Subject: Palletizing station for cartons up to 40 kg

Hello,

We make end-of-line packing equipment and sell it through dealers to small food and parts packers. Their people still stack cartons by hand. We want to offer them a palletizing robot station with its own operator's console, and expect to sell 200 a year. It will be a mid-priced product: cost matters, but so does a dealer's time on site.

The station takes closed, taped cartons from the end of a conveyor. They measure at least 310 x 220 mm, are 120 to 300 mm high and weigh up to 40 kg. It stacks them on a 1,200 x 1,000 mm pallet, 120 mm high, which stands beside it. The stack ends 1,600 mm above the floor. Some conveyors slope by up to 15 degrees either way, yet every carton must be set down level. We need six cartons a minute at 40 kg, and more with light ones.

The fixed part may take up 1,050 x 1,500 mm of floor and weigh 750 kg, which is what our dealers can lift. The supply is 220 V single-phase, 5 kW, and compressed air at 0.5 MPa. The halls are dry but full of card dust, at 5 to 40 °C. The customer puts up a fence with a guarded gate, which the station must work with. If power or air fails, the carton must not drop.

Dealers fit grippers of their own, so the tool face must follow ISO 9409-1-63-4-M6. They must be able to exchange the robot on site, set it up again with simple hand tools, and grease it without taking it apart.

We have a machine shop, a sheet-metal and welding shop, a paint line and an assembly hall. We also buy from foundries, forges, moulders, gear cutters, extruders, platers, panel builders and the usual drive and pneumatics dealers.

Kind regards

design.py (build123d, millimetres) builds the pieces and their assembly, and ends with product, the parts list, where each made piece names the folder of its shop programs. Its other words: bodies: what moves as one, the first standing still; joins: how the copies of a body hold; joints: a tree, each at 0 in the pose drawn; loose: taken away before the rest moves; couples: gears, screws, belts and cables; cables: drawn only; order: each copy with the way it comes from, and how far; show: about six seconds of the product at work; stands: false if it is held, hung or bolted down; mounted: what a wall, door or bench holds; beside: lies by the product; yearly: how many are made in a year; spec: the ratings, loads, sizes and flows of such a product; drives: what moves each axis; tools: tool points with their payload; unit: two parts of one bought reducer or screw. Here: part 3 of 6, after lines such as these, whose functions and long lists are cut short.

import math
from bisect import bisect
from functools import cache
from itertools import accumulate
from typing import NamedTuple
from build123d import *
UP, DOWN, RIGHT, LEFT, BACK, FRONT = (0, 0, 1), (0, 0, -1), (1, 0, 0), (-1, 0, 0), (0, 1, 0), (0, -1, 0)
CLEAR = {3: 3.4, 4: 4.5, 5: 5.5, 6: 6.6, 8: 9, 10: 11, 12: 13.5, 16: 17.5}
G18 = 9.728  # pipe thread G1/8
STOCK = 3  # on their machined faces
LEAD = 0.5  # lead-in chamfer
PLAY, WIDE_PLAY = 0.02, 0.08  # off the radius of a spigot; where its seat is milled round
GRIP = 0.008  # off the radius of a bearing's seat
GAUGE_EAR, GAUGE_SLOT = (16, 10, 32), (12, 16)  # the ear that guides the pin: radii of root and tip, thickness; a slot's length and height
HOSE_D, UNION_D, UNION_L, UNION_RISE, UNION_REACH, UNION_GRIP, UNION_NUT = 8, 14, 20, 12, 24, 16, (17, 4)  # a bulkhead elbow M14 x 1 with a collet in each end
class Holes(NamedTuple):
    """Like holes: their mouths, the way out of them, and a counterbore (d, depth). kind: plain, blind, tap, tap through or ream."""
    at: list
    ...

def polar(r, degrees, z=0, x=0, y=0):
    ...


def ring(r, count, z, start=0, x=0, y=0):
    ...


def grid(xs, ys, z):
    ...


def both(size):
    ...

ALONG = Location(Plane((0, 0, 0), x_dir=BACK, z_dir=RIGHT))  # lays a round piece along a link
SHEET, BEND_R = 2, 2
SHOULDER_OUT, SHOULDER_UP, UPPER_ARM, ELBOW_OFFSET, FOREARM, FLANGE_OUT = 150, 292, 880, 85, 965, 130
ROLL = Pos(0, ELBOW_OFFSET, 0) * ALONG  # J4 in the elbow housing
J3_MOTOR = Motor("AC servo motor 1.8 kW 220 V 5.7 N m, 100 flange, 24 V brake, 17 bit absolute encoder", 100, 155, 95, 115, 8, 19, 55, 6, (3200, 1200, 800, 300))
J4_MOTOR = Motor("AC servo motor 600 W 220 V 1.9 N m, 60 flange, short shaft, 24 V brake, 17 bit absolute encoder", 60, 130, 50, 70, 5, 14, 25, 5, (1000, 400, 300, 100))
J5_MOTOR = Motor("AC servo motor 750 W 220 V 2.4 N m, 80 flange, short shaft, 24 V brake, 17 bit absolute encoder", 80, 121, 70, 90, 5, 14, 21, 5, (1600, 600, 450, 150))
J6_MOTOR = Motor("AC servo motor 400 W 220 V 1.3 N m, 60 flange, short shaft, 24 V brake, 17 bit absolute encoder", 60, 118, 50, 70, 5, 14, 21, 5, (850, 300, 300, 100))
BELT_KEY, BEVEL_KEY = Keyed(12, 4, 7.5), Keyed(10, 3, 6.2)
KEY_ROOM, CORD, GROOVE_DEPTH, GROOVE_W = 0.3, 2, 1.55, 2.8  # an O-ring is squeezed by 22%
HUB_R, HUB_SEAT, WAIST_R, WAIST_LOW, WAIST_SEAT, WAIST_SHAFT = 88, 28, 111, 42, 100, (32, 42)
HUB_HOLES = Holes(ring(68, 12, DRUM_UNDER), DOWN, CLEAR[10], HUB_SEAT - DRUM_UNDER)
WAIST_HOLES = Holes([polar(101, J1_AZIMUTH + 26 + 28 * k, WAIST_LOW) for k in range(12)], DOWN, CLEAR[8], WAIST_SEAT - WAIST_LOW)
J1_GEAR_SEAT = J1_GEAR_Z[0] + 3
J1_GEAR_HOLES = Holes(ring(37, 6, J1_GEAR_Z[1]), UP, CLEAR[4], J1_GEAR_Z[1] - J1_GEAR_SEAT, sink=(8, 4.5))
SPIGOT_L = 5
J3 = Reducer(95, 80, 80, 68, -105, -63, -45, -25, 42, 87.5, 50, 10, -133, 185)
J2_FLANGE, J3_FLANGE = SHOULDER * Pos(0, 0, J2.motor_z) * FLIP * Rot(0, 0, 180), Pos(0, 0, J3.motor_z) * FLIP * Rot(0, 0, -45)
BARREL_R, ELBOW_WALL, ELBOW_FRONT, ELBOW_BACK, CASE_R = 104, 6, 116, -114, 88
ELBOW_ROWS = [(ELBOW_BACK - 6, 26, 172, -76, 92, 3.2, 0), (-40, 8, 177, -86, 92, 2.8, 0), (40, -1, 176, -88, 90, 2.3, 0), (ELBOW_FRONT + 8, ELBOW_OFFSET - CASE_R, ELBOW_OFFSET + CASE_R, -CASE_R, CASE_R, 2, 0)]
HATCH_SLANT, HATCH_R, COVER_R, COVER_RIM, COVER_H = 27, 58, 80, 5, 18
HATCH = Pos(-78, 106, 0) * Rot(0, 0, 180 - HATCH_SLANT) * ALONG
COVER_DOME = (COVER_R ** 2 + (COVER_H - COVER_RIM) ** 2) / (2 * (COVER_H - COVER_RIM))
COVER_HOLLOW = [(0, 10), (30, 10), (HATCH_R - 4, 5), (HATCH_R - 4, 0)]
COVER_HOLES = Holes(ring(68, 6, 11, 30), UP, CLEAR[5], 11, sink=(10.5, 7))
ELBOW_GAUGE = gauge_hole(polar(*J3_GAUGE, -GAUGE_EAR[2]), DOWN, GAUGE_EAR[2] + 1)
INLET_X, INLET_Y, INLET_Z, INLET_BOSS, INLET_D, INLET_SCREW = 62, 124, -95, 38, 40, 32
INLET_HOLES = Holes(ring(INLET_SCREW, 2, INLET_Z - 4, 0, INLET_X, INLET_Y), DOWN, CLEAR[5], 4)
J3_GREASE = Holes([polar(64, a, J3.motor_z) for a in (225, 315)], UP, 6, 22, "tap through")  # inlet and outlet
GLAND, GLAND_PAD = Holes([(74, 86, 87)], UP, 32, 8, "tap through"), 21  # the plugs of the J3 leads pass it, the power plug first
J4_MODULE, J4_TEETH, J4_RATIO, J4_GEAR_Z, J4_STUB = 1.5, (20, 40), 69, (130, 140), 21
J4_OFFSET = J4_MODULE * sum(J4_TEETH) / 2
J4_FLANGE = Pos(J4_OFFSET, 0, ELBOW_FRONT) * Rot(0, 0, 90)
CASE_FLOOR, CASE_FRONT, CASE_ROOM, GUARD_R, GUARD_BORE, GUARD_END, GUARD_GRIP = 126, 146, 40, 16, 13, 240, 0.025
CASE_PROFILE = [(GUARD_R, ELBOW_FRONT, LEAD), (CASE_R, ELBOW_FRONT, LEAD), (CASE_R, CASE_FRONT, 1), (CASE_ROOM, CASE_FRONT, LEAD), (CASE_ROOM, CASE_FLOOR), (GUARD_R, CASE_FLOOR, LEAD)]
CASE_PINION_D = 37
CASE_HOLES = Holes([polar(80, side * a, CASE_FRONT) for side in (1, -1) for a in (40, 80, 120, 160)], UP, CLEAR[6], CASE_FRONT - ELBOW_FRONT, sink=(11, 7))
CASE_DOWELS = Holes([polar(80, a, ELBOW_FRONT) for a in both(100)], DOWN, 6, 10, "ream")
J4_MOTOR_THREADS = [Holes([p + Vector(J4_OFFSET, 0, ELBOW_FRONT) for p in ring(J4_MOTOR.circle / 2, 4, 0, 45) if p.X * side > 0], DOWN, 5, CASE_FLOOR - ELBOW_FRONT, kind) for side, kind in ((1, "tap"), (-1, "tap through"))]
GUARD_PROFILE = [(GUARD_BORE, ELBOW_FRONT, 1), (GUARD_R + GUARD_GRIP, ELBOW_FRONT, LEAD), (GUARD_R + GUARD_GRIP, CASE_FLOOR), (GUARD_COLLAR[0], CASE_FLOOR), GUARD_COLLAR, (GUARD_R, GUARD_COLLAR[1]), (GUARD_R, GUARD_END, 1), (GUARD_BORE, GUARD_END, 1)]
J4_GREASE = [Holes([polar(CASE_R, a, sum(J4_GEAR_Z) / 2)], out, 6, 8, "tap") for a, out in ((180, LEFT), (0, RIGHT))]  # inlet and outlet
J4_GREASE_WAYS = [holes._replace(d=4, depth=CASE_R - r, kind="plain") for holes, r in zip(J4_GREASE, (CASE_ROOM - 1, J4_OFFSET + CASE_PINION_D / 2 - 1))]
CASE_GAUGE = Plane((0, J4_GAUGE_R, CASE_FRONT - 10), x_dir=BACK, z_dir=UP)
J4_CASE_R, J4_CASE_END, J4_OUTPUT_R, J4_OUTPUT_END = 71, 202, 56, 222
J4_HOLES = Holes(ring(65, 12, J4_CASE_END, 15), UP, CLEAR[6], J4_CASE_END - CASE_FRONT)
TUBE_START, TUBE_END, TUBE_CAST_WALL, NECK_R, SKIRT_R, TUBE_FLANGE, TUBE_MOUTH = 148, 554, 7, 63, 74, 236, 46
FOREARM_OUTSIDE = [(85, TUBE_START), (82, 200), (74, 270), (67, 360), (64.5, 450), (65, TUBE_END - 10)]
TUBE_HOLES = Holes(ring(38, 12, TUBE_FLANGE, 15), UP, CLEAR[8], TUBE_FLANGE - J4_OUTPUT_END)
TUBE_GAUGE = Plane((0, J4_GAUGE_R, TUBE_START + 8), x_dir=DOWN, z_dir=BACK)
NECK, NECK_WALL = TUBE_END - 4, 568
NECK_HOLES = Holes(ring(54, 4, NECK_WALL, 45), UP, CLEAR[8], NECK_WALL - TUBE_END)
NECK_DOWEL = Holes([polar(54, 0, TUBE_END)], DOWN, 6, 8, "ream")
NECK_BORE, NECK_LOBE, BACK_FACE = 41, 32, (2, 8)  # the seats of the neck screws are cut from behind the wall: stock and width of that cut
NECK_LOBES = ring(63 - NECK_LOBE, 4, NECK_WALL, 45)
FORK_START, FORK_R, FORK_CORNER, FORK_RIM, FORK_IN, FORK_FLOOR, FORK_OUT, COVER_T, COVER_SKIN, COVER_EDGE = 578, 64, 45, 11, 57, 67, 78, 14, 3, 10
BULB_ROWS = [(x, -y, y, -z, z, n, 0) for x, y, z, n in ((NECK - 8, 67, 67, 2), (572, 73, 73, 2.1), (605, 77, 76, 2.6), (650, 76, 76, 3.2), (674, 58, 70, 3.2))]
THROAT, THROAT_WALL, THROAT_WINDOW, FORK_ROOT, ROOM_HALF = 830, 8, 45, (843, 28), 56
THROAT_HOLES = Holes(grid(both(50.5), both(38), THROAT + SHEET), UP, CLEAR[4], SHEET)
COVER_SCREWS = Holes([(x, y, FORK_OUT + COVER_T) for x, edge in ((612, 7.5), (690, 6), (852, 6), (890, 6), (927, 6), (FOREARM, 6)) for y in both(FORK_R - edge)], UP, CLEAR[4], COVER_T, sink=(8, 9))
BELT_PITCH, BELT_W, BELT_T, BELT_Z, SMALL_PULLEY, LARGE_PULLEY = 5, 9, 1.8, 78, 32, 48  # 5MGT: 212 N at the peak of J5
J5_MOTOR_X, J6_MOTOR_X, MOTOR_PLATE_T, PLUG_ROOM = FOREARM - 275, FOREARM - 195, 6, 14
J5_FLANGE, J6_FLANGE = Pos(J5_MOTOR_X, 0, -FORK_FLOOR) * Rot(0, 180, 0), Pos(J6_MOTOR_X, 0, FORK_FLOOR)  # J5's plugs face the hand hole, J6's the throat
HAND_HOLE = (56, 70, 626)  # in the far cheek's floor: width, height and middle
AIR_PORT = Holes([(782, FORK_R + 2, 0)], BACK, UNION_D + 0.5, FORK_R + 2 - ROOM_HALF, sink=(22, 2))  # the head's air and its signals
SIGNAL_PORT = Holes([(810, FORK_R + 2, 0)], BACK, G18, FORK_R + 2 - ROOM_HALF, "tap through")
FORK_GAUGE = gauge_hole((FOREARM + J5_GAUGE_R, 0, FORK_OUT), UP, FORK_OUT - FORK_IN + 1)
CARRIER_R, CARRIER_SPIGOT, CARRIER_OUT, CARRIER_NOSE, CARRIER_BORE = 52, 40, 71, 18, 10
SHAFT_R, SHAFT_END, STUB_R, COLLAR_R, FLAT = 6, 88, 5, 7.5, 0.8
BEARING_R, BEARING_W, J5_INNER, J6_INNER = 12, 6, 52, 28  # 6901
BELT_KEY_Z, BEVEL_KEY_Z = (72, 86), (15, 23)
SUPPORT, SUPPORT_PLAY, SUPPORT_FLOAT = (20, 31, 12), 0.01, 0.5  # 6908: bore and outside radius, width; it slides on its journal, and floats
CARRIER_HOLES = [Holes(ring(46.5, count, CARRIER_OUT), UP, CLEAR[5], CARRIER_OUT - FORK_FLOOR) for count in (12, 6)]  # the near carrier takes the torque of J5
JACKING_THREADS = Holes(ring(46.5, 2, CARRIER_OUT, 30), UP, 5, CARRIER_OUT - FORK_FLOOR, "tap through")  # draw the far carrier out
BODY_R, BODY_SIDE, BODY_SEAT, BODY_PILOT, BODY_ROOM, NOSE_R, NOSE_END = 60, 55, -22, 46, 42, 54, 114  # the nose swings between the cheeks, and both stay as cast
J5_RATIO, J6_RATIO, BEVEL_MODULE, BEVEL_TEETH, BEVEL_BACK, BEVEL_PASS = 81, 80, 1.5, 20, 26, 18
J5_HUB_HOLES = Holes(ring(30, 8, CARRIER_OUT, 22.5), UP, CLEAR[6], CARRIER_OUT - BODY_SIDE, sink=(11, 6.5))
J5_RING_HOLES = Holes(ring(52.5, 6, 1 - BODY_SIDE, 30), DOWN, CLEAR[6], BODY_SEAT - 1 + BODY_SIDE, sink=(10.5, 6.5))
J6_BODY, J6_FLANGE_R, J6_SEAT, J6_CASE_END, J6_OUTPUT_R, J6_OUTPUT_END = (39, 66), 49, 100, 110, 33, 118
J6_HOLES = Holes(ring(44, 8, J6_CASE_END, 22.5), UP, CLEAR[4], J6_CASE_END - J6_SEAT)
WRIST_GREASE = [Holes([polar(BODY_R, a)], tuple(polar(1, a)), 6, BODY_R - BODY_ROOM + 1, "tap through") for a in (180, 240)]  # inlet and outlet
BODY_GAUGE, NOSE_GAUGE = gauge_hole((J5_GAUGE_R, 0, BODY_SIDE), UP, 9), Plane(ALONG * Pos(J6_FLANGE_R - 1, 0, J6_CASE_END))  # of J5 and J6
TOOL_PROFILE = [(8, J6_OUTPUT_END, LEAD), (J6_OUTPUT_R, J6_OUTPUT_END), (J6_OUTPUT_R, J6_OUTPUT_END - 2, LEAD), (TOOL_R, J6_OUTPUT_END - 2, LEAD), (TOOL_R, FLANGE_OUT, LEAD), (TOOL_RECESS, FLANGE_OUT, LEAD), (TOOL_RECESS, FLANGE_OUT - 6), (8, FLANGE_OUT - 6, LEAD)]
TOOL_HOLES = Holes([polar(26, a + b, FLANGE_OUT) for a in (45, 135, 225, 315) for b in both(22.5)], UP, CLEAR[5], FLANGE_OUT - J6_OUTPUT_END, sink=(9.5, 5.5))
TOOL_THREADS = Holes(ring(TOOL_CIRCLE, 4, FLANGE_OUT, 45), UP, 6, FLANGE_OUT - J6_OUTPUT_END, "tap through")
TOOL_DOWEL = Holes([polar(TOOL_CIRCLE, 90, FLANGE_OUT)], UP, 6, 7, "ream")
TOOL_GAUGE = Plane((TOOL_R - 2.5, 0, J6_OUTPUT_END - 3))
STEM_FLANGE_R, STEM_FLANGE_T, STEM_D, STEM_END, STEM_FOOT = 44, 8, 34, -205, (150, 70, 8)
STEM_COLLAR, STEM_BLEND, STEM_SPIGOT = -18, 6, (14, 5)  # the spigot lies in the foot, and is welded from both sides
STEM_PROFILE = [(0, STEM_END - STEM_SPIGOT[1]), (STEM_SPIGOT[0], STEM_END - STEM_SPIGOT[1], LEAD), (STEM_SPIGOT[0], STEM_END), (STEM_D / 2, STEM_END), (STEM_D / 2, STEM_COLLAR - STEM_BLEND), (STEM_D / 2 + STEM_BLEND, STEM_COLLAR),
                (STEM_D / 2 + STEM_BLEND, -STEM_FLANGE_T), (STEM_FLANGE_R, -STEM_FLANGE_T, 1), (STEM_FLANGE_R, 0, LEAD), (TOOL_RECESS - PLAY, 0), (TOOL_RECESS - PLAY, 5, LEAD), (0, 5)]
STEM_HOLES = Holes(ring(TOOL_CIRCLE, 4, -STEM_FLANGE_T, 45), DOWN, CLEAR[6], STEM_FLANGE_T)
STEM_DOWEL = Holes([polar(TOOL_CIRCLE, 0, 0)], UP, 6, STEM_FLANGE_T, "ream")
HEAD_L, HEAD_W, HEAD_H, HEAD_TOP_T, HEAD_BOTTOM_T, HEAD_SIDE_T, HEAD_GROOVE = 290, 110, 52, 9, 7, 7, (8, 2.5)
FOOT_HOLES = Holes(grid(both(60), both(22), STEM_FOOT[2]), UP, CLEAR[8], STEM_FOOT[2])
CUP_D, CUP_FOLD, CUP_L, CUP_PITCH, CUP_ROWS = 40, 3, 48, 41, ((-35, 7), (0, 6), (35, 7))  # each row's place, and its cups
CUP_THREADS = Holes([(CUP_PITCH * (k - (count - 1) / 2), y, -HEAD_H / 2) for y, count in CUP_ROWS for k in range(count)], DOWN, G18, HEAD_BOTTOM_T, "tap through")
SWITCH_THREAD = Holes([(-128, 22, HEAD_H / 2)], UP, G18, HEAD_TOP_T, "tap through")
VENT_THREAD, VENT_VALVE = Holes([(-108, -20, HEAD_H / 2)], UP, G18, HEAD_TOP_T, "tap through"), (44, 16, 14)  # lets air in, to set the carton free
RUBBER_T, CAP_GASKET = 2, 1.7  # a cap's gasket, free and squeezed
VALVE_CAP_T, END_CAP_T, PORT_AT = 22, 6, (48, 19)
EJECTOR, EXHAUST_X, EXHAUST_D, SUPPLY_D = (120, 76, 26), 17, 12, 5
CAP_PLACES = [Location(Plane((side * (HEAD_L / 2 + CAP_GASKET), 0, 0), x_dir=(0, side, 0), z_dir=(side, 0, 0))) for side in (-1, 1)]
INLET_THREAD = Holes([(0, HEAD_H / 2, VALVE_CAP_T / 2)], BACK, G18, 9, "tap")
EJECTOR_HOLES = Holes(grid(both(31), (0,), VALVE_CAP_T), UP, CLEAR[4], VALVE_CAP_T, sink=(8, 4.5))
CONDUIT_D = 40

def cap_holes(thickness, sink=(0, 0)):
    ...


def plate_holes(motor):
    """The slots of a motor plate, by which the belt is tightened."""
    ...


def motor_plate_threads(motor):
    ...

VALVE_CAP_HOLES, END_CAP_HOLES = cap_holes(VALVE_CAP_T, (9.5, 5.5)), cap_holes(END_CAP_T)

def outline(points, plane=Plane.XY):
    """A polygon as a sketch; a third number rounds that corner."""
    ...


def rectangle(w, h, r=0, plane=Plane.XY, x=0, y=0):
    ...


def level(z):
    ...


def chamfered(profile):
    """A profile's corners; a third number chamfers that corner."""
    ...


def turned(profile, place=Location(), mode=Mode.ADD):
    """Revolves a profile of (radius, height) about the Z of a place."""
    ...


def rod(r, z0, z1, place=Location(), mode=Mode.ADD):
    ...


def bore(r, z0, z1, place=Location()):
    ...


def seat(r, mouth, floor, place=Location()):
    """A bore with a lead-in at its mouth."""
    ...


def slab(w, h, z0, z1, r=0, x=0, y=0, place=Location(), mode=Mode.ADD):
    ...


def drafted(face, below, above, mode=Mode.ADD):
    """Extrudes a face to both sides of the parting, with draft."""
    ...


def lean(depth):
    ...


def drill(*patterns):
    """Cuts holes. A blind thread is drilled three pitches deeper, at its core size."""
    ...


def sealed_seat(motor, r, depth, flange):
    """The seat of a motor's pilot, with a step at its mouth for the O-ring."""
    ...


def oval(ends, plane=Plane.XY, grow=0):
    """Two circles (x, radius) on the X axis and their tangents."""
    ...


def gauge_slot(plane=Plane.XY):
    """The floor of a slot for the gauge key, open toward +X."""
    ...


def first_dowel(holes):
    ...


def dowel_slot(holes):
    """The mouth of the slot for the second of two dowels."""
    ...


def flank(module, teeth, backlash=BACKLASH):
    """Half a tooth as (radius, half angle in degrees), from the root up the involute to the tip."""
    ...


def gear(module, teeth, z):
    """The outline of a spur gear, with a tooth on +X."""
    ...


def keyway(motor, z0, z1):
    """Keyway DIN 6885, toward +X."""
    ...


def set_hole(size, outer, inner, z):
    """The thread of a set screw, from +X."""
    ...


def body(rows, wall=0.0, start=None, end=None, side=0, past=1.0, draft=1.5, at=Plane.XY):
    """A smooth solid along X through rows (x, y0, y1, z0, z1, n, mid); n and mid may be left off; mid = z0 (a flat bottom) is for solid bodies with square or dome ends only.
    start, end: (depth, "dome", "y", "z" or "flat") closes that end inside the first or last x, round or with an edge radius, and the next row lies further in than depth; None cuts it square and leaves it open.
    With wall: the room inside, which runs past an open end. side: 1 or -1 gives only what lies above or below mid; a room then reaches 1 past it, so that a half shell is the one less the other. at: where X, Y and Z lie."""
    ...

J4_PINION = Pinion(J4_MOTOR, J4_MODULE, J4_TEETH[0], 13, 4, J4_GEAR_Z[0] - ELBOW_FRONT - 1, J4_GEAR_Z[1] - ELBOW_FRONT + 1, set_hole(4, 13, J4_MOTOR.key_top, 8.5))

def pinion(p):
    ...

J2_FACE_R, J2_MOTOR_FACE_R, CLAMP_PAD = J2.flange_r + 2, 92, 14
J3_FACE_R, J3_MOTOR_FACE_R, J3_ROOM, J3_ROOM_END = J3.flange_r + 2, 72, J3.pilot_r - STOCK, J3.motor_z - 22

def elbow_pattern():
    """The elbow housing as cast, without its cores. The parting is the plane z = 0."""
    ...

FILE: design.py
@cache
def elbow_core():
    """The room for the roll motor and the cables, with prints through the front, the hatch and the inlet."""
    with BuildPart() as core:
        add(body([(*r[:5], r[5], 0) for r in ELBOW_ROWS], ELBOW_WALL))
        slab(400, 400, -16, 200, place=HATCH, mode=Mode.SUBTRACT)
        slab(400, 400, ELBOW_FRONT - 20, 200, place=ROLL, mode=Mode.SUBTRACT)
        slab(400, 400, -200, ELBOW_BACK + 12, place=ROLL, mode=Mode.SUBTRACT)
        turned([(0, -24), (HATCH_R, -24), (HATCH_R, 40), (0, 44)], HATCH)
        with BuildPart():
            rod(J4_CASE_R, 70, 170, ROLL)
            slab(50, J4_MOTOR.square + 6, 70, 170, 9, J4_OFFSET + 7, place=ROLL)
            turned([(0, 70), (90, 70), (90, 160), (0, 166)], ROLL, Mode.INTERSECT)
        turned([(0, -110), (109, -110), (109, -40), (98, -34), (98, -14), (87, -6), (87, 110), (0, 110)], mode=Mode.SUBTRACT)  # the wall round the J3 drive
        bore(GLAND_PAD, -GLAND.depth, 10, Pos(GLAND.at[0]))  # a boss for the gland's thread
        inlet = INLET_D / 2 - STOCK
        turned([(0, INLET_Z - 25), (inlet - 2, INLET_Z - 25), (inlet, INLET_Z - STOCK), (inlet, -45), (0, -45)], Pos(INLET_X, INLET_Y, 0))
    return core.part


@cache
def barrel_core():
    with BuildPart() as core:
        pilot = J3_MOTOR.pilot / 2 - STOCK
        turned([(0, J3.seat_z - 35), (J3_ROOM - 2, J3.seat_z - 35), (J3_ROOM, J3.seat_z - STOCK), (J3_ROOM, J3_ROOM_END, 5), (pilot, J3_ROOM_END), (pilot, J3.motor_z + STOCK), (pilot - 2, J3.motor_z + 30), (0, J3.motor_z + 30)])
    return core.part


J3_THREADS = [J3.case_holes().tapped(8, 20), INLET_HOLES.tapped(5, 10)]
J3_MOTOR_THREADS = [J3_MOTOR.holes().moved(J3_FLANGE).tapped(8, 15), J3_GREASE]
ELBOW_FRONT_HOLES = [CASE_HOLES.tapped(6, 14).moved(ROLL), CASE_DOWELS._replace(out=UP).moved(ROLL)]
HATCH_THREADS = COVER_HOLES.tapped(5, 12).moved(HATCH)

def make_elbow_housing():
    with BuildPart() as elbow:
        add(elbow_pattern())
        add([elbow_core(), barrel_core()], mode=Mode.SUBTRACT)
        bore(J3_FACE_R, J3.seat_z - 10, J3.seat_z)
        seat(J3.pilot_r, J3.seat_z, J3.pilot_z + 1)  # ground in line with the motor's
        bore(J3_MOTOR_FACE_R, J3.motor_z, J3.motor_z + 10)
        sealed_seat(J3_MOTOR, J3_MOTOR.pilot / 2, J3.motor_z - J3_ROOM_END, J3_FLANGE)
        bore(INLET_BOSS + 2, INLET_Z - 10, INLET_Z, Pos(INLET_X, INLET_Y, 0))
        bore(INLET_D / 2, INLET_Z, -48, Pos(INLET_X, INLET_Y, 0))
        bore(120, ELBOW_FRONT, ELBOW_FRONT + 20, ROLL)
        bore(130, 0, 20, HATCH)
        bore(GLAND_PAD, 0, 10, Pos(GLAND.at[0]))
        drill(*J3_THREADS, *J3_MOTOR_THREADS, GLAND, *ELBOW_FRONT_HOLES, HATCH_THREADS, ELBOW_GAUGE)
    return elbow.part


def make_elbow_cover():
    with BuildPart() as cover:
        with BuildSketch(Plane.XZ):
            with BuildLine():
                Polyline((0, COVER_H), *COVER_HOLLOW, (COVER_R, 0), (COVER_R, COVER_RIM))
                RadiusArc((COVER_R, COVER_RIM), (0, COVER_H), -COVER_DOME)
            make_face()
        revolve(axis=Axis.Z)
        drill(COVER_HOLES)
    return cover.part


CASE_THREADS = J4_HOLES.tapped(6, 16)


def make_gear_case():
    with BuildPart() as case:
        turned(CASE_PROFILE)
        seat(J4_MOTOR.pilot / 2, 0, J4_MOTOR.pilot_l + LEAD, J4_FLANGE)
        bore(CASE_PINION_D / 2, 0, CASE_FRONT - ELBOW_FRONT, J4_FLANGE)
        drill(CASE_HOLES, first_dowel(CASE_DOWELS), CASE_THREADS, *J4_MOTOR_THREADS, *J4_GREASE)
        extrude(dowel_slot(CASE_DOWELS), CASE_DOWELS.depth, dir=UP, mode=Mode.SUBTRACT)
        extrude(gauge_slot(CASE_GAUGE), GAUGE_SLOT[1], mode=Mode.SUBTRACT)
        drill(*J4_GREASE_WAYS)
    return case.part


def make_guard_tube():
    with BuildPart() as tube:
        turned(GUARD_PROFILE)
    return tube.part


def make_roll_gear():
    with BuildPart() as wheel:
        extrude(gear(J4_MODULE, J4_TEETH[1], J4_GEAR_Z[0]), J4_GEAR_Z[1] - J4_GEAR_Z[0])
        seat(J4_STUB, J4_GEAR_Z[1], J4_GEAR_Z[0])
    return wheel.part


def make_roll_pinion():
    return pinion(J4_PINION)


TUBE_BORE, TUBE_STEP, MOUTH_L, TUBE_SEAT_R, ROLL_SEAL_W = 26, 212, 22, 48, 7  # the bore takes the lip seal
TUBE_THREADS = [NECK_HOLES.tapped(8, 18), NECK_DOWEL._replace(out=UP, depth=10)]


@cache
def forearm_pattern():
    """The forearm tube as cast, without its core."""
    with BuildPart() as tube:
        with BuildSketch(Plane.XZ):
            with BuildLine():
                flare = Spline(*FOREARM_OUTSIDE)
                Polyline(flare @ 1, (FOREARM_OUTSIDE[-1][0], TUBE_END + 2), (0, TUBE_END + 5), (0, TUBE_START - 6), (FOREARM_OUTSIDE[0][0], TUBE_START - 2), flare @ 0)
            make_face()
        revolve(axis=Axis.Z)
    return tube.part


@cache
def forearm_core():
    inside, back = [(r - TUBE_CAST_WALL, z) for r, z in FOREARM_OUTSIDE[2:-1]], TUBE_FLANGE + BACK_FACE[0]
    with BuildPart() as core:
        turned([(0, TUBE_START - 54), (SKIRT_R - STOCK, TUBE_START - 50), (SKIRT_R - STOCK, TUBE_STEP - STOCK), (J4_OUTPUT_R - STOCK, TUBE_STEP - STOCK), (J4_OUTPUT_R - STOCK, J4_OUTPUT_END - STOCK), (TUBE_BORE - STOCK, J4_OUTPUT_END - STOCK),
                (TUBE_BORE - STOCK, back), (inside[0][0] + 2, back, 8), *inside, (inside[-1][0], TUBE_END - MOUTH_L - 12), (TUBE_MOUTH, TUBE_END - MOUTH_L), (TUBE_MOUTH, TUBE_END + 50), (0, TUBE_END + 53)])
    return core.part


TUBE_REAR_CUT = [(0, TUBE_START - 10), (100, TUBE_START - 10), (100, TUBE_START), (SKIRT_R, TUBE_START, LEAD), (SKIRT_R, TUBE_STEP), (J4_OUTPUT_R, TUBE_STEP, LEAD), (J4_OUTPUT_R, J4_OUTPUT_END),
                 (TUBE_BORE, J4_OUTPUT_END, LEAD), (TUBE_BORE, TUBE_FLANGE), (TUBE_SEAT_R, TUBE_FLANGE), (TUBE_SEAT_R, TUBE_FLANGE + STOCK), (0, TUBE_FLANGE + STOCK)]
TUBE_FRONT_CUT = [(0, TUBE_END + 10), (100, TUBE_END + 10), (100, NECK - 1), (NECK_R - WIDE_PLAY, NECK - 1), (NECK_R - WIDE_PLAY, TUBE_END, LEAD), (0, TUBE_END)]


def make_forearm_tube():
    with BuildPart() as tube:
        add(forearm_pattern())
        add(forearm_core(), mode=Mode.SUBTRACT)
        turned(TUBE_REAR_CUT, mode=Mode.SUBTRACT)
        turned(TUBE_FRONT_CUT, mode=Mode.SUBTRACT)
        drill(TUBE_HOLES, *TUBE_THREADS)
        extrude(gauge_slot(TUBE_GAUGE), GAUGE_SLOT[1], mode=Mode.SUBTRACT)
    return tube.part


# ---------------------------------------------------------------- wrist
def cheek(inset=0, z=0):
    """The outline of the wrist housing's side, and of its cover."""
    r, start = FORK_R - inset, FORK_START + inset
    with BuildSketch(level(z)) as side:
        with BuildLine():
            FilletPolyline((FOREARM, r), (start, r), (start, -r), (FOREARM, -r), radius=FORK_CORNER - inset)
            ThreePointArc((FOREARM, -r), (FOREARM + r, 0), (FOREARM, r))
        make_face()
    return side.sketch.face()


@cache
def wrist_housing_pattern():
    """The wrist housing as cast, without its core. The parting is the plane z = 0."""
    top = FORK_OUT + STOCK
    with BuildPart() as fork:
        drafted(cheek(-2), top, top)
        add(body(BULB_ROWS))
        turned([(0, NECK - STOCK - 3), (90, NECK - STOCK + 1), (90, NECK - 20), (0, NECK - 20)], ALONG, Mode.SUBTRACT)
        for side in (1, -1):  # the belt chambers
            chamber = cheek(FORK_RIM + STOCK, side * top)
            extrude(-chamber if side > 0 else chamber, top - FORK_FLOOR - STOCK, taper=5, mode=Mode.SUBTRACT)
    return fork.part


@cache
def wrist_housing_core():
    """The motors' room, the throat and the gap between the cheeks."""
    (root, root_r), wall = FORK_ROOT, NECK_WALL + BACK_FACE[0]
    with BuildPart() as core:
        drafted(rectangle(240, 2 * FORK_R + 60, 10, x=root + 119), FORK_IN, FORK_IN)
        extrude(outline([(root, -FORK_IN, root_r), (root + 260, -FORK_IN), (root + 260, FORK_IN), (root, FORK_IN, root_r)], Plane.XZ), 2 * FORK_R, both=True, mode=Mode.INTERSECT)
        with BuildPart():
            slab(2 * ROOM_HALF, 2 * FORK_IN, wall, THROAT - THROAT_WALL, 10, place=ALONG)
            turned([(0, wall), (64, wall), (65, 596), (80, 628), (80, THROAT), (0, THROAT)], ALONG, Mode.INTERSECT)
        slab(2 * THROAT_WINDOW, 2 * THROAT_WINDOW, THROAT - THROAT_WALL, THROAT, 6, place=ALONG)
        slab(2 * ROOM_HALF, 2 * FORK_IN, THROAT, root + root_r + 5, 4, place=ALONG)
        turned([(0, NECK - 48), (NECK_BORE, NECK - 45), (NECK_BORE, wall), (0, wall)], ALONG)
    return core.part


SIDES = (Rot(180, 0, 0), Location())  # the near cheek, with the J5 belt, and the far one
WRIST_MOTORS = ((J5_MOTOR, J5_FLANGE), (J6_MOTOR, J6_FLANGE))


def motor_window(motor):
    """Width, height and middle of the window that a motor and its plugs go through."""
    return motor.square + PLUG_ROOM + 4, motor.square + 6, PLUG_ROOM / 2 - 2


def cheek_threads(k):
    motor, flange = WRIST_MOTORS[k]
    wall = FORK_FLOOR - FORK_IN
    return [COVER_SCREWS.tapped(4, 9).moved(SIDES[k]), CARRIER_HOLES[k].tapped(5, wall, "tap through").moved(Pos(FOREARM, 0, 0) * SIDES[k]), plate_holes(motor).tapped(5, wall + 2).moved(flange)]


NECK_DRILLED = [Holes([p - Vector(0, 0, NECK_HOLES.depth) for p in NECK_HOLES.at], DOWN, NECK_HOLES.d, NECK_HOLES.depth).moved(ALONG), NECK_DOWEL.moved(ALONG)]
THROAT_THREADS = THROAT_HOLES.tapped(4, THROAT_WALL, "tap through").moved(ALONG)


def make_wrist_housing():
    with BuildPart() as fork:
        add(wrist_housing_pattern())
        add(wrist_housing_core(), mode=Mode.SUBTRACT)
        for k, side in enumerate(SIDES):
            motor, flange = WRIST_MOTORS[k]
            w, h, middle = motor_window(motor)
            slab(1200, 200, FORK_OUT, FORK_OUT + 10, x=FOREARM / 2, place=side, mode=Mode.SUBTRACT)
            extrude(side * cheek(FORK_RIM, FORK_FLOOR), COVER_T, mode=Mode.SUBTRACT)
            seat(CARRIER_SPIGOT, FORK_FLOOR, FORK_IN - 1, Pos(FOREARM, 0, 0) * side)
            slab(w, h, FORK_IN - FORK_FLOOR - 1, 0, 9, middle, place=flange, mode=Mode.SUBTRACT)
            drill(*cheek_threads(k))
        bore(100, NECK - 10, NECK, ALONG)
        seat(NECK_R, NECK, TUBE_END, ALONG)
        for p in NECK_LOBES:
            bore(NECK_LOBE, 0, BACK_FACE[1], ALONG * Pos(p))
        slab(*HAND_HOLE[:2], FORK_IN - 8, FORK_FLOOR, 9, HAND_HOLE[2], mode=Mode.SUBTRACT)
        drill(*NECK_DRILLED, THROAT_THREADS, AIR_PORT, SIGNAL_PORT, FORK_GAUGE)
    return fork.part


def make_wrist_cover():
    with BuildPart() as cover:
        extrude(cheek(0, FORK_OUT), COVER_T)
        fillet(cover.faces().sort_by(Axis.Z)[-1].edges(), COVER_EDGE)
        extrude(cheek(FORK_RIM + 1, FORK_OUT), COVER_T - COVER_SKIN, mode=Mode.SUBTRACT)
        drill(COVER_SCREWS)
    return cover.part


def make_throat_plate():
    with BuildPart() as plate:
        slab(2 * ROOM_HALF - 2, 2 * FORK_IN - 2, THROAT, THROAT + SHEET, 5)
        drill(THROAT_HOLES)
    return plate.part


def motor_plate(motor):
    slots = plate_holes(motor)
    xs = [p.X for p in slots.at]
    with BuildPart() as plate:
        slab(max(xs) - min(xs) + 18, motor.square + 8, 0, MOTOR_PLATE_T, 6, (max(xs) + min(xs)) / 2)
        with BuildSketch():
            with Locations(*[(p.X, p.Y) for p in slots.at]):
                SlotCenterToCenter(3, slots.d)
        extrude(amount=MOTOR_PLATE_T, mode=Mode.SUBTRACT)
        bore(motor.pilot / 2 + 0.2, 0, MOTOR_PLATE_T)
        drill(motor_plate_threads(motor))
    return plate.part


def make_bend_motor_plate():
    return motor_plate(J5_MOTOR)


def make_flange_motor_plate():
    return motor_plate(J6_MOTOR)


def carrier_profile(inner, steps):
    """A flanged bearing carrier with a seat for a shaft bearing in each end."""
    outer, r = CARRIER_OUT - 1 - BEARING_W, BEARING_R - GRIP
    return [(r, inner, LEAD), *steps, (CARRIER_SPIGOT - PLAY, FORK_FLOOR), (CARRIER_R, FORK_FLOOR, LEAD), (CARRIER_R, CARRIER_OUT, LEAD), (r, CARRIER_OUT, LEAD), (r, outer), (CARRIER_BORE, outer), (CARRIER_BORE, inner + BEARING_W), (r, inner + BEARING_W)]


J5_CARRIER = carrier_profile(J5_INNER, [(CARRIER_NOSE - PLAY, J5_INNER, LEAD), (CARRIER_NOSE - PLAY, BODY_SIDE), (CARRIER_SPIGOT - PLAY, BODY_SIDE, LEAD)])
J6_CARRIER = carrier_profile(J6_INNER, [(CARRIER_NOSE, J6_INNER, LEAD), (CARRIER_NOSE, BODY_SIDE - SUPPORT[2]), (SUPPORT[0] - SUPPORT_PLAY, BODY_SIDE - SUPPORT[2], LEAD),
                                        (SUPPORT[0] - SUPPORT_PLAY, BODY_SIDE + SUPPORT_FLOAT), (SUPPORT[0] + 3, BODY_SIDE + SUPPORT_FLOAT), (SUPPORT[0] + 3, FORK_IN), (CARRIER_SPIGOT - PLAY, FORK_IN, LEAD)])


def make_bend_carrier():
    with BuildPart() as carrier:
        turned(J5_CARRIER)
        drill(CARRIER_HOLES[0], J5_HUB_HOLES)
    return carrier.part


def make_cross_carrier():
    with BuildPart() as carrier:
        turned(J6_CARRIER)
        drill(CARRIER_HOLES[1], JACKING_THREADS)
    return carrier.part


def shaft_profile(inner, tip):
    return [(0, tip), (STUB_R - 0.005, tip, LEAD), (STUB_R - 0.005, inner - 2), (COLLAR_R, inner - 2), (COLLAR_R, inner), (SHAFT_R, inner), (SHAFT_R, SHAFT_END, LEAD), (0, SHAFT_END)]


def key_shape(keyed, span):
    """The outline of a key and of its seat, on the seat's floor."""
    with BuildSketch(Plane((keyed.key_top - keyed.key, 0, sum(span) / 2), x_dir=UP, z_dir=RIGHT)) as shape:
        SlotOverall(span[1] - span[0], keyed.key)
    return shape.sketch.face()


def make_key(keyed, span):
    with BuildPart() as key:
        extrude(key_shape(keyed, span), keyed.key)
    return key.part


def input_shaft(inner, tip, keys, flat=False):
    with BuildPart() as shaft:
        turned(shaft_profile(inner, tip))
        for keyed, span in keys:
            extrude(key_shape(keyed, span), keyed.key, mode=Mode.SUBTRACT)
        if flat:  # drives the reducer's D-shaped bore
            slab(4, 2 * SHAFT_R, tip, inner - 4, x=STUB_R - FLAT + 2, mode=Mode.SUBTRACT)
    return shaft.part


SHAFT_KEYS = (BELT_KEY, BELT_KEY_Z), (BEVEL_KEY, BEVEL_KEY_Z)
J5_SHAFT, J6_SHAFT = (J5_INNER, 30, SHAFT_KEYS[:1], True), (J6_INNER, 13, SHAFT_KEYS)


def make_bend_shaft():
    return input_shaft(*J5_SHAFT)


def make_cross_shaft():
    return input_shaft(*J6_SHAFT)


@cache
def wrist_body_pattern():
    """The wrist body as cast, without its core. The parting is the plane z = 0."""
    near, far = BODY_SEAT - STOCK, BODY_SIDE + STOCK
    with BuildPart() as wrist:
        turned([(0, 0), (NOSE_R, 0), (NOSE_R, NOSE_END - 7), (NOSE_R - 2.5, NOSE_END + 2), (0, NOSE_END + 5)], ALONG)
        turned([(0, near), (BODY_R - 1, near), (BODY_R - 1 + lean(40), -BODY_R - 5), (0, -BODY_R - 5)], mode=Mode.SUBTRACT)
        turned([(0, near), (BODY_R - lean(near), near), (BODY_R, 0), (BODY_R - lean(far), far - 5), (BODY_R - 4, far), (0, far)])
    return wrist.part


@cache
def wrist_body_core():
    with BuildPart() as core:
        turned([(0, -62), (BODY_ROOM - 2, -62), (BODY_ROOM, BODY_SEAT - STOCK), (BODY_ROOM, 36, 5), (SUPPORT[1] - 4, 36), (SUPPORT[1] - 4, BODY_SIDE + STOCK), (SUPPORT[1] - 6, BODY_SIDE + 28), (0, BODY_SIDE + 28)])
        turned([(0, 0), (BEVEL_PASS, 0), (BEVEL_PASS, J6_BODY[1] - 2), (J6_BODY[0] - STOCK, J6_BODY[1] - 1), (J6_BODY[0] - STOCK, NOSE_END + 4), (J6_BODY[0] - STOCK - 3, NOSE_END + 32), (0, NOSE_END + 35)], ALONG)
    return core.part


BODY_THREADS, NOSE_THREADS = J5_RING_HOLES.tapped(6, 16), J6_HOLES.tapped(4, 12).moved(ALONG)


def make_wrist_body():
    with BuildPart() as wrist:
        add(wrist_body_pattern())
        add(wrist_body_core(), mode=Mode.SUBTRACT)
        bore(BODY_R + 1, -BODY_R - 5, BODY_SEAT)
        seat(BODY_PILOT, BODY_SEAT, BODY_SEAT + 3.5)
        bore(BODY_R + 1, BODY_SIDE, BODY_SIDE + 10)
        seat(SUPPORT[1] - GRIP, BODY_SIDE, BODY_SIDE - SUPPORT[2])
        bore(NOSE_R + 1, NOSE_END, NOSE_END + 10, ALONG)
        bore(J6_FLANGE_R + 0.5, J6_SEAT, NOSE_END, ALONG)
        seat(J6_BODY[0], J6_SEAT, J6_BODY[1] - LEAD, ALONG)
        drill(BODY_THREADS, NOSE_THREADS, *WRIST_GREASE, BODY_GAUGE)
        extrude(gauge_slot(NOSE_GAUGE), GAUGE_SLOT[1], mode=Mode.SUBTRACT)
    return wrist.part


def make_tool_flange():
    with BuildPart() as flange:
        turned(TOOL_PROFILE)
        drill(TOOL_HOLES, TOOL_THREADS, TOOL_DOWEL)
        extrude(gauge_slot(TOOL_GAUGE), GAUGE_SLOT[1], mode=Mode.SUBTRACT)
    return flange.part


# ---------------------------------------------------------------- stem and suction head
def make_stem():
    """Flange and shank in one, with a radius where the bending is greatest."""
    with BuildPart() as stem:
        turned(STEM_PROFILE)
        with Locations((0, 0, STEM_COLLAR - STEM_BLEND)):
            Torus(STEM_D / 2 + STEM_BLEND, STEM_BLEND, mode=Mode.SUBTRACT)
        drill(STEM_HOLES, STEM_DOWEL)
    return stem.part


def make_stem_foot():
    with BuildPart() as foot:
        slab(*STEM_FOOT[:2], 0, STEM_FOOT[2], 12)
        bore(STEM_SPIGOT[0] + 0.25, 0, STEM_FOOT[2])
        drill(FOOT_HOLES)
    return foot.part


def head_section():
    """The extrusion's outside and its chamber, as (y, z, corner radius)."""
    w, h, (slot, deep) = HEAD_W / 2, HEAD_H / 2, HEAD_GROOVE
    right = [(w, -h, 3), (w, -slot / 2), (w - deep, -slot / 2), (w - deep, slot / 2), (w, slot / 2), (w, h, 3)]
    y, low, high, lug = w - HEAD_SIDE_T, HEAD_BOTTOM_T - h, h - HEAD_TOP_T, 6
    inner = [(y - lug, low, 1), (y, low + lug + 3, 1), (y, high - lug - 1, 1), (y - lug, high, 1)]
    return [side + [(-p[0], *p[1:]) for p in side[::-1]] for side in (right, inner)]


HEAD_THREADS = [CUP_THREADS, SWITCH_THREAD, VENT_THREAD, FOOT_HOLES.moved(Pos(0, 0, HEAD_H / 2)).tapped(8, HEAD_TOP_T, "tap through"), *[cap_holes(-CAP_GASKET)._replace(d=5, depth=14, kind="tap").moved(place) for place in CAP_PLACES]]


def make_vacuum_body():
    outside, chamber = head_section()
    with BuildPart() as head:
        extrude(outline(outside, Plane.YZ), HEAD_L / 2, both=True)
        extrude(outline(chamber, Plane.YZ), HEAD_L / 2, both=True, mode=Mode.SUBTRACT)
        drill(*HEAD_THREADS)
    return head.part


VALVE_CAP_PORTS = [Holes(grid(both(EXHAUST_X), (0,), VALVE_CAP_T), UP, EXHAUST_D, VALVE_CAP_T), Holes([(0, 0, 0)], DOWN, SUPPLY_D + 1, VALVE_CAP_T / 2 + 4, "blind"), INLET_THREAD,
                   INLET_THREAD._replace(d=SUPPLY_D, depth=HEAD_H / 2 - 1, kind="blind")]


def make_valve_cap():
    with BuildPart() as cap:
        slab(HEAD_W, HEAD_H, 0, VALVE_CAP_T, 3)
        drill(VALVE_CAP_HOLES, EJECTOR_HOLES)
        for port in VALVE_CAP_PORTS:
            drill(port)
    return cap.part


def make_end_cap():
    with BuildPart() as cap:
        slab(HEAD_W, HEAD_H, 0, END_CAP_T, 3)
        for x in both(HEAD_W / 2):  # the body's grooves run out through it
            slab(2 * HEAD_GROOVE[1], HEAD_GROOVE[0], 0, END_CAP_T, x=x, mode=Mode.SUBTRACT)
        drill(END_CAP_HOLES)
    return cap.part


def make_cap_gasket():
    """Seals the chamber's end, and parts the ejector's supply and exhausts from the vacuum."""
    with BuildPart() as gasket:
        slab(HEAD_W, HEAD_H, -RUBBER_T, 0, 3)
        bore(SUPPLY_D / 2 + 0.5, -RUBBER_T, 0)
        drill(*[Holes([(p.X, p.Y, 0) for p in holes.at], UP, holes.d, RUBBER_T) for holes in (VALVE_CAP_HOLES, EJECTOR_HOLES, VALVE_CAP_PORTS[0])])
    return gasket.part


# ---------------------------------------------------------------- bought parts of the arm
def octagon(size, cut, z):
    half = size / 2
    return outline(chamfered([(-half, -half, cut), (half, -half, cut), (half, half, cut), (-half, half, cut)]), level(z))


def motor_steps(motor):
    """Where the windings, the brake and the encoder end."""
    return -round(0.56 * motor.length), -round(0.82 * motor.length), -motor.length


def motor_cut(motor):
    return round(motor.square * 0.3)


def motor_plugs(motor):
    """The ends of the power and the encoder plug."""
    stator, brake, end = motor_steps(motor)
    if motor.square > 90:
        return (motor.square / 2 + 42, 0, stator + 16), (motor.square / 2 + 14, 0, end + 14)
    return (motor.square / 2 + 10, 0, stator + 12), (motor.square / 2 + 8, 0, end + 10)


PLUG_TAILS = ((12, 34, 50), (8, 24, 40))  # of the angled plugs: radius, length, and how far they stand off their sockets


def plug_tail(motor, which):
    """Where an angled plug turns toward the flange."""
    x, _, z = motor_plugs(motor)[which]
    return Pos(x + PLUG_TAILS[which][2], 0, z)


def angled_plug(motor, which):
    r, length, out = PLUG_TAILS[which]
    rod(r - 1, -out, 0, plug_tail(motor, which) * ALONG)
    turned([(0, -r), (r, -r, r / 2), (r, length, 2), (0, length)], plug_tail(motor, which))


def motor_seal_r(motor):
    return (motor.pilot + CORD) / 2


def make_stator(motor):
    stator, power = motor_steps(motor)[0], motor_plugs(motor)[0]
    with BuildPart() as case:
        extrude(octagon(motor.square, round(motor.square * (0.12 if motor.square > 90 else 0.08)), -motor.flange), motor.flange)
        extrude(octagon(motor.square, motor_cut(motor), stator), -stator - motor.flange)
        turned([(0, 0), (motor.pilot / 2 - PLAY, 0), (motor.pilot / 2 - PLAY, motor.pilot_l, LEAD), (0, motor.pilot_l)])
        bore(motor.square / 4 + 0.5, stator + 5, -motor.flange - 3)
        bore(motor.shaft / 2 + 1.03, stator, motor.pilot_l)
        if motor.square > 90:
            rod(17, motor.square / 2 - 1, power[0], Pos(0, 0, power[2]) * ALONG)
        else:
            slab(11, 20, power[2] - 10, power[2] + 10, 2, power[0] - 5.5)
        if motor.angled:
            angled_plug(motor, 0)
        drill(motor.holes())
    return case.part


def make_rotor(motor):
    stator, brake, end = motor_steps(motor)
    shoulder = 6 if motor.square > 90 else 4
    with BuildPart() as rotor:
        turned([(0, end + 8), (4, end + 8), (4, brake), (motor.shaft / 2 + 1, brake), (motor.shaft / 2 + 1, stator + 5.1), (motor.square / 4, stator + 5.1), (motor.square / 4, -motor.flange - 3.1), (motor.shaft / 2 + 1, -motor.flange - 3.1),
                (motor.shaft / 2 + 1, shoulder), (motor.shaft / 2 - 0.005, shoulder), (motor.shaft / 2 - 0.005, motor.reach, LEAD), (0, motor.reach)])
        slab(motor.key_top, motor.key - 0.02, shoulder + 1, motor.reach - 2, x=motor.key_top / 2)
    return rotor.part


def make_brake(motor):
    stator, brake, _ = motor_steps(motor)
    with BuildPart() as case:
        extrude(octagon(motor.square - 2, motor_cut(motor), brake), stator - brake)
        bore(motor.shaft / 2 + 1.1, brake, stator)
    return case.part


def make_encoder(motor):
    (_, brake, end), plug = motor_steps(motor), motor_plugs(motor)[1]
    with BuildPart() as cap:
        extrude(octagon(motor.square - 8, motor_cut(motor) - 2, end), brake - end)
        chamfer(cap.faces().sort_by(Axis.Z)[0].edges(), 2)
        rod(11 if motor.square > 90 else 7, motor.square / 2 - 5, plug[0], Pos(0, 0, plug[2]) * ALONG)
        if motor.angled:
            angled_plug(motor, 1)
        bore(4.2, end + 6, brake)
        bore(motor.shaft / 2 + 2, brake - 1, brake)
    return cap.part


WAIST_COLLAR = (48, 58, 76)
J1_HUB_THREADS, J1_INPUT_THREADS = HUB_HOLES.tapped(10, 18), J1_GEAR_HOLES.tapped(4, 10)


def make_waist_hub():
    with BuildPart() as hub:
        turned([(WAIST_SHAFT[1] + 0.05, HUB_SEAT), (HUB_R - PLAY, HUB_SEAT, LEAD), (HUB_R - PLAY, WAIST_SEAT - 4), (WAIST_SHAFT[1] + 0.05, WAIST_SEAT - 4)])
        bore(WAIST_COLLAR[0] + 0.05, WAIST_COLLAR[1] - 0.05, WAIST_COLLAR[2] + 0.05)
        drill(J1_HUB_THREADS)
    return hub.part


def make_waist_ring():
    with BuildPart() as case:
        turned([(HUB_R + 0.03, WAIST_LOW), (WAIST_R - PLAY, WAIST_LOW, 1), (WAIST_R - PLAY, WAIST_SEAT, LEAD), (HUB_R + 0.03, WAIST_SEAT)])
        drill(WAIST_HOLES)
    return case.part

def make_waist_input():
    with BuildPart() as shaft:
        turned([(WAIST_SHAFT[0], HUB_SEAT + 4), (WAIST_SHAFT[1] - PLAY, HUB_SEAT + 4), (WAIST_SHAFT[1] - PLAY, J1_GEAR_SEAT, LEAD), (WAIST_SHAFT[0], J1_GEAR_SEAT)])
        rod(*WAIST_COLLAR)
        bore(WAIST_SHAFT[0], HUB_SEAT, J1_GEAR_SEAT)
        drill(J1_INPUT_THREADS)
    return shaft.part


def case_seal_r(joint):
    return joint.pilot_r - 0.8  # stretched a little into its groove


def make_reducer_case(joint):
    with BuildPart() as case:
        turned([(joint.output_r + 0.03, joint.arm_z + 4), (joint.body_r, joint.arm_z + 4, 2), (joint.body_r, joint.head_z), (joint.flange_r, joint.head_z, 1), (joint.flange_r, joint.seat_z, LEAD), (joint.pilot_r - PLAY, joint.seat_z),
                (joint.pilot_r - PLAY, joint.pilot_z, 1), (joint.output_r + 0.03, joint.pilot_z)])
        middle = (joint.seat_z + joint.pilot_z) / 2
        turned([(joint.pilot_r - GROOVE_DEPTH, middle - GROOVE_W / 2), (joint.pilot_r, middle - GROOVE_W / 2), (joint.pilot_r, middle + GROOVE_W / 2), (joint.pilot_r - GROOVE_DEPTH, middle + GROOVE_W / 2)], mode=Mode.SUBTRACT)
        drill(joint.case_holes())
    return case.part


def output_threads(joint):
    return joint.arm_holes().tapped(joint.output_screw, 2 * joint.output_screw)


def make_reducer_output(joint):
    with BuildPart() as output:
        turned([(0, joint.arm_z - SPIGOT_L), (joint.output_r - PLAY, joint.arm_z - SPIGOT_L, LEAD), (joint.output_r - PLAY, joint.pilot_z - 2), (19.5, joint.pilot_z - 2), (19.5, joint.arm_z + 6), (0, joint.arm_z + 6)])
        drill(output_threads(joint))
    return output.part


def input_set_hole(motor):
    return set_hole(6, 19, motor.key_top, 16)


def make_input_gear(joint, motor):
    """The reducer's sun gear, on the motor's shaft."""
    end = joint.motor_z - joint.arm_z - 10
    with BuildPart() as sun:
        turned([(0, 6), (19, 6, LEAD), (19, motor.reach + 14, 4), (12, motor.reach + 14), (12, end - 20), (18.5, end - 20, 1), (18.5, end, 1), (0, end)])
        bore(motor.shaft / 2, 6, motor.reach + 2)
        keyway(motor, 6, motor.reach)
        drill(input_set_hole(motor))
    return sun.part


J4_OUTPUT_THREADS = TUBE_HOLES.tapped(8, 15.5)


def make_roll_case():
    with BuildPart() as case:
        turned([(27.05, CASE_FRONT - 3), (CASE_ROOM - PLAY, CASE_FRONT - 3, LEAD), (CASE_ROOM - PLAY, CASE_FRONT), (J4_CASE_R, CASE_FRONT), (J4_CASE_R, J4_CASE_END, LEAD), (27.05, J4_CASE_END)])
        drill(J4_HOLES)
    return case.part


def make_roll_output():
    with BuildPart() as output:
        turned([(27.05, J4_CASE_END + 0.1), (J4_OUTPUT_R - PLAY, J4_CASE_END + 0.1), (J4_OUTPUT_R - PLAY, J4_OUTPUT_END, LEAD), (27.05, J4_OUTPUT_END)])
        drill(J4_OUTPUT_THREADS)
    return output.part


def make_roll_input():
    with BuildPart() as shaft:
        turned([(18, J4_GEAR_Z[0]), (J4_STUB + 0.035, J4_GEAR_Z[0], LEAD), (J4_STUB + 0.035, J4_GEAR_Z[1]), (27, J4_GEAR_Z[1]), (27, J4_OUTPUT_END - 3), (18, J4_OUTPUT_END - 3)])
    return shaft.part


J5_HUB_THREADS = J5_HUB_HOLES.tapped(6, 14)


def make_bend_hub():
    with BuildPart() as hub:
        turned([(15.05, -BODY_SEAT + 1), (43.95, -BODY_SEAT + 1), (43.95, BODY_SIDE), (CARRIER_NOSE, BODY_SIDE, LEAD), (CARRIER_NOSE, J5_INNER - 0.5), (15.05, J5_INNER - 0.5)])
        drill(J5_HUB_THREADS)
    return hub.part


def make_bend_ring():
    with BuildPart() as case:
        turned([(44, 1 - BODY_SIDE), (BODY_R, 1 - BODY_SIDE, LEAD), (BODY_R, BODY_SEAT), (BODY_PILOT - PLAY, BODY_SEAT), (BODY_PILOT - PLAY, BODY_SEAT + 3, LEAD), (8, BODY_SEAT + 3), (8, BODY_SEAT - 0.9), (44, BODY_SEAT - 0.9)])
        drill(J5_RING_HOLES)
    return case.part


def make_bend_input():
    with BuildPart() as cam:
        rod(15, 1 - BODY_SEAT, J5_INNER - 4.5)
        bore(STUB_R + 0.01, 26, J5_INNER)
        slab(2, 7, 26, J5_INNER - 4.5, x=STUB_R - FLAT + 1.02)
    return cam.part


J6_OUTPUT_THREADS = TOOL_HOLES.tapped(5, 12)


def make_flange_case():
    with BuildPart() as case:
        turned([(14.05, J6_BODY[1]), (J6_BODY[0] - PLAY, J6_BODY[1], 1), (J6_BODY[0] - PLAY, J6_SEAT), (J6_FLANGE_R, J6_SEAT), (J6_FLANGE_R, J6_CASE_END, LEAD), (J6_OUTPUT_R + 0.03, J6_CASE_END), (J6_OUTPUT_R + 0.03, 90), (14.05, 90)])
        drill(J6_HOLES)
    return case.part


def make_flange_output():
    with BuildPart() as output:
        turned([(0, 90.1), (J6_OUTPUT_R - PLAY, 90.1), (J6_OUTPUT_R - PLAY, J6_OUTPUT_END, LEAD), (0, J6_OUTPUT_END)])
        drill(J6_OUTPUT_THREADS)
    return output.part


def make_flange_input():
    with BuildPart() as shaft:
        turned([(0, J6_SHAFT[1]), (STUB_R - 0.005, J6_SHAFT[1], LEAD), (STUB_R - 0.005, BEVEL_BACK), (COLLAR_R, BEVEL_BACK), (COLLAR_R, J6_BODY[1] - 2), (14, J6_BODY[1] - 2), (14, 89.5), (0, 89.5)])
        extrude(key_shape(*SHAFT_KEYS[1]), BEVEL_KEY.key)
    return shaft.part


BEVEL_SET = set_hole(4, 12, BEVEL_KEY.key_top, 21)


def make_mitre_gear():
    """The apex is the origin; each tooth runs from the back cone toward it."""
    r, slant = BEVEL_MODULE * BEVEL_TEETH / 2, math.sqrt(0.5)
    side = flank(BEVEL_MODULE, BEVEL_TEETH / slant, 0.15)
    side[0] = (side[0][0] - 1, side[1][1])
    tooth = [polar(radius, -a) for radius, a in side] + [polar(radius, a) for radius, a in side[::-1]]
    back, toe, root = [Vector(p.X * slant, p.Y, 2 * r - p.X * slant) for p in tooth], 0.72, 1.25 * BEVEL_MODULE * slant
    with BuildPart() as wheel:
        turned([(STUB_R, (r + root) * toe), ((r - root) * toe, (r + root) * toe), (r - root, r + root), (12, r + root + 1.7), (12, BEVEL_BACK, LEAD), (STUB_R, BEVEL_BACK)])
        one = Solid.make_loft([Wire.make_polygon([p * f for p in back]) for f in (0.995, toe + 0.005)], ruled=True)
        add([Rot(0, 0, 360 * k / BEVEL_TEETH) * one for k in range(BEVEL_TEETH)])
        keyway(BEVEL_KEY, 0, BEVEL_BACK)
        drill(BEVEL_SET)
    return wheel.part


def pulley_r(teeth):
    return teeth * BELT_PITCH / (2 * math.pi) - 0.57


def pulley_set_hole(teeth, keyed):
    return set_hole(4, pulley_r(teeth), keyed.key_top, BELT_Z + BELT_W / 2)


def make_pulley(teeth, keyed):
    """A flanged timing pulley with a keyway. On an input shaft it bears on the bearing's inner ring."""
    r, start = pulley_r(teeth), CARRIER_OUT - 1 if keyed is BELT_KEY else FORK_FLOOR + 4
    with BuildPart() as pulley:
        with BuildSketch(level(BELT_Z - 0.2)):
            Circle(r)
            with PolarLocations(r - 0.6, teeth):
                Circle(1.55, mode=Mode.SUBTRACT)
        extrude(amount=BELT_W + 0.4)
        rod(r + 2.5, BELT_Z - 1, BELT_Z - 0.2)
        rod(r + 2.5, BELT_Z + BELT_W + 0.2, SHAFT_END)
        rod(12, CARRIER_OUT + 0.5, BELT_Z - 1)
        rod(keyed.shaft / 2 + 1.5, start, BELT_Z - 1)
        bore(keyed.shaft / 2 + 0.005, start, SHAFT_END)
        keyway(keyed, start, SHAFT_END)
        drill(pulley_set_hole(teeth, keyed))
    return pulley.part


def make_belt(motor_x, teeth):
    ends = ((motor_x, pulley_r(SMALL_PULLEY)), (FOREARM, pulley_r(teeth)))
    with BuildPart() as belt:
        extrude(oval(ends, level(BELT_Z), BELT_T), BELT_W)
        extrude(oval(ends, level(BELT_Z)), BELT_W, mode=Mode.SUBTRACT)
    return belt.part


def make_ring(inner, outer, width):
    """A bearing's ring or a lip seal."""
    with BuildPart() as part:
        turned([(inner, 0), (outer, 0), (outer, width), (inner, width)])
    return part.part


def make_o_ring(r):
    with BuildPart() as seal:
        Torus(r, CORD / 2)
    return seal.part


def make_fitting(thread, length, across, height, passage=0):
    """A nipple, plug or push-in fitting with a hexagon."""
    with BuildPart() as fitting:
        with BuildSketch():
            RegularPolygon(across / 2, 6, major_radius=False)
        extrude(amount=5)
        turned([(0, -length), (thread / 2, -length, LEAD), (thread / 2, 0), (across / 2 - 1, 0), (across / 2 - 1, height, 1), (0, height)])
        if passage:
            bore(passage / 2, -length, height)
    return fitting.part


def make_union():
    """The hose goes into its threaded end, and into the leg that points along X."""
    leg = Pos(0, 0, UNION_RISE) * ALONG
    with BuildPart() as union:
        add(make_fitting(UNION_D, UNION_L, UNION_NUT[0], UNION_RISE + 8))
        rod(6.5, 0, UNION_REACH, leg)
        bore(3.25, -UNION_L, UNION_RISE + 4)
        bore(3, 0, UNION_REACH, leg)
        bore(HOSE_D / 2, -UNION_L, UNION_GRIP - UNION_L)
        bore(HOSE_D / 2, UNION_REACH - UNION_GRIP, UNION_REACH, leg)
    return union.part


def make_vent_valve():
    length, w, h = VENT_VALVE
    with BuildPart() as valve:
        slab(length, w, 0, h, 2)
        turned([(0, -7), (G18 / 2, -7, LEAD), (G18 / 2, 0), (0, 0)])
        bore(3, -7, h / 2)
        bore(3, 5, length / 2, Pos(0, 0, h / 2) * ALONG)
    return valve.part


def make_cup():
    r, waist = CUP_D / 2, CUP_D / 2 - CUP_FOLD
    folds = [(waist, -12), (r, -17), (waist, -23), (r, -29), (waist, -35), (r, -CUP_L + 4), (r, -CUP_L)]
    with BuildPart() as cup:
        turned([(2.5, 6), (G18 / 2, 6, LEAD), (G18 / 2, 0), (7, 0), (7, -6), (waist, -7), *folds, *[(x - 1.5, z) for x, z in folds[::-1]], (2.5, -12)])
    return cup.part


EJECTOR_THREADS = EJECTOR_HOLES.tapped(4, 13)
SUCTION_THREADS = Holes(grid(both(EXHAUST_X), (0,), -EJECTOR[0]), DOWN, G18, 10, "tap through")  # each takes a check valve, which is drawn open


def make_ejector():
    length, w, h = EJECTOR
    with BuildPart() as ejector:
        slab(w, h, -length, 0, 3)
        bore(SUPPLY_D / 2, -30, 0)
        for x in both(EXHAUST_X):
            bore(EXHAUST_D / 2, SUCTION_THREADS.depth - length, 0, Pos(x, 0, 0))
        rod(1.5, -EXHAUST_X, EXHAUST_X, Pos(0, 0, -28) * ALONG, Mode.SUBTRACT)
        drill(EJECTOR_THREADS, SUCTION_THREADS)
    return ejector.part


CLAMP_HOLE = Holes([(0, 0, 4)], UP, CLEAR[6], 4)


def make_conduit_clamp(height, d=CONDUIT_D):
    """A ring for the conduit, along X, on a post with one screw."""
    r = d / 2 + 3  # and grips through a rubber insert of this thickness
    with BuildPart() as clamp:
        rod(r + 3, -7, 7, Pos(0, 0, height) * ALONG)
        rod(CLAMP_PAD - 3, 0, height - r + 2)
        bore(r, -15, 15, Pos(0, 0, height) * ALONG)
        bore(5.5, 4, height + r + 4)
        drill(CLAMP_HOLE)
    return clamp.part


INLET_RISE, INLET_REACH = 34, 36


def make_conduit_elbow():
    r = CONDUIT_D / 2 + 1
    with BuildPart() as elbow:
        slab(2 * INLET_SCREW + 12, 50, 0, 4, 20)
        rod(INLET_D / 2 + 1, 0, INLET_RISE)
        with Locations((0, 0, INLET_RISE)):
            Sphere(r + 3.5)
        rod(r + 3, 0, INLET_REACH, Pos(0, 0, INLET_RISE) * Rot(90, 0, 0))
        with Locations((0, 0, INLET_RISE)):
            Sphere(r + 0.5, mode=Mode.SUBTRACT)
        bore(r, 0, INLET_REACH, Pos(0, 0, INLET_RISE) * Rot(90, 0, 0))
        bore(INLET_D / 2 - 1, 0, INLET_RISE)
        drill(Holes(ring(INLET_SCREW, 2, 4), UP, CLEAR[5], 4))
    return elbow.part


SOCKET = {3: (5.5, 2.5), 4: (7, 3), 5: (8.5, 4), 6: (10, 5), 8: (13, 6), 10: (16, 8), 12: (18, 10), 16: (24, 14)}
BUTTON = {4: (7.6, 2.2, 2.5), 5: (9.5, 2.75, 3), 6: (10.5, 3.3, 4), 8: (14, 4.4, 5)}
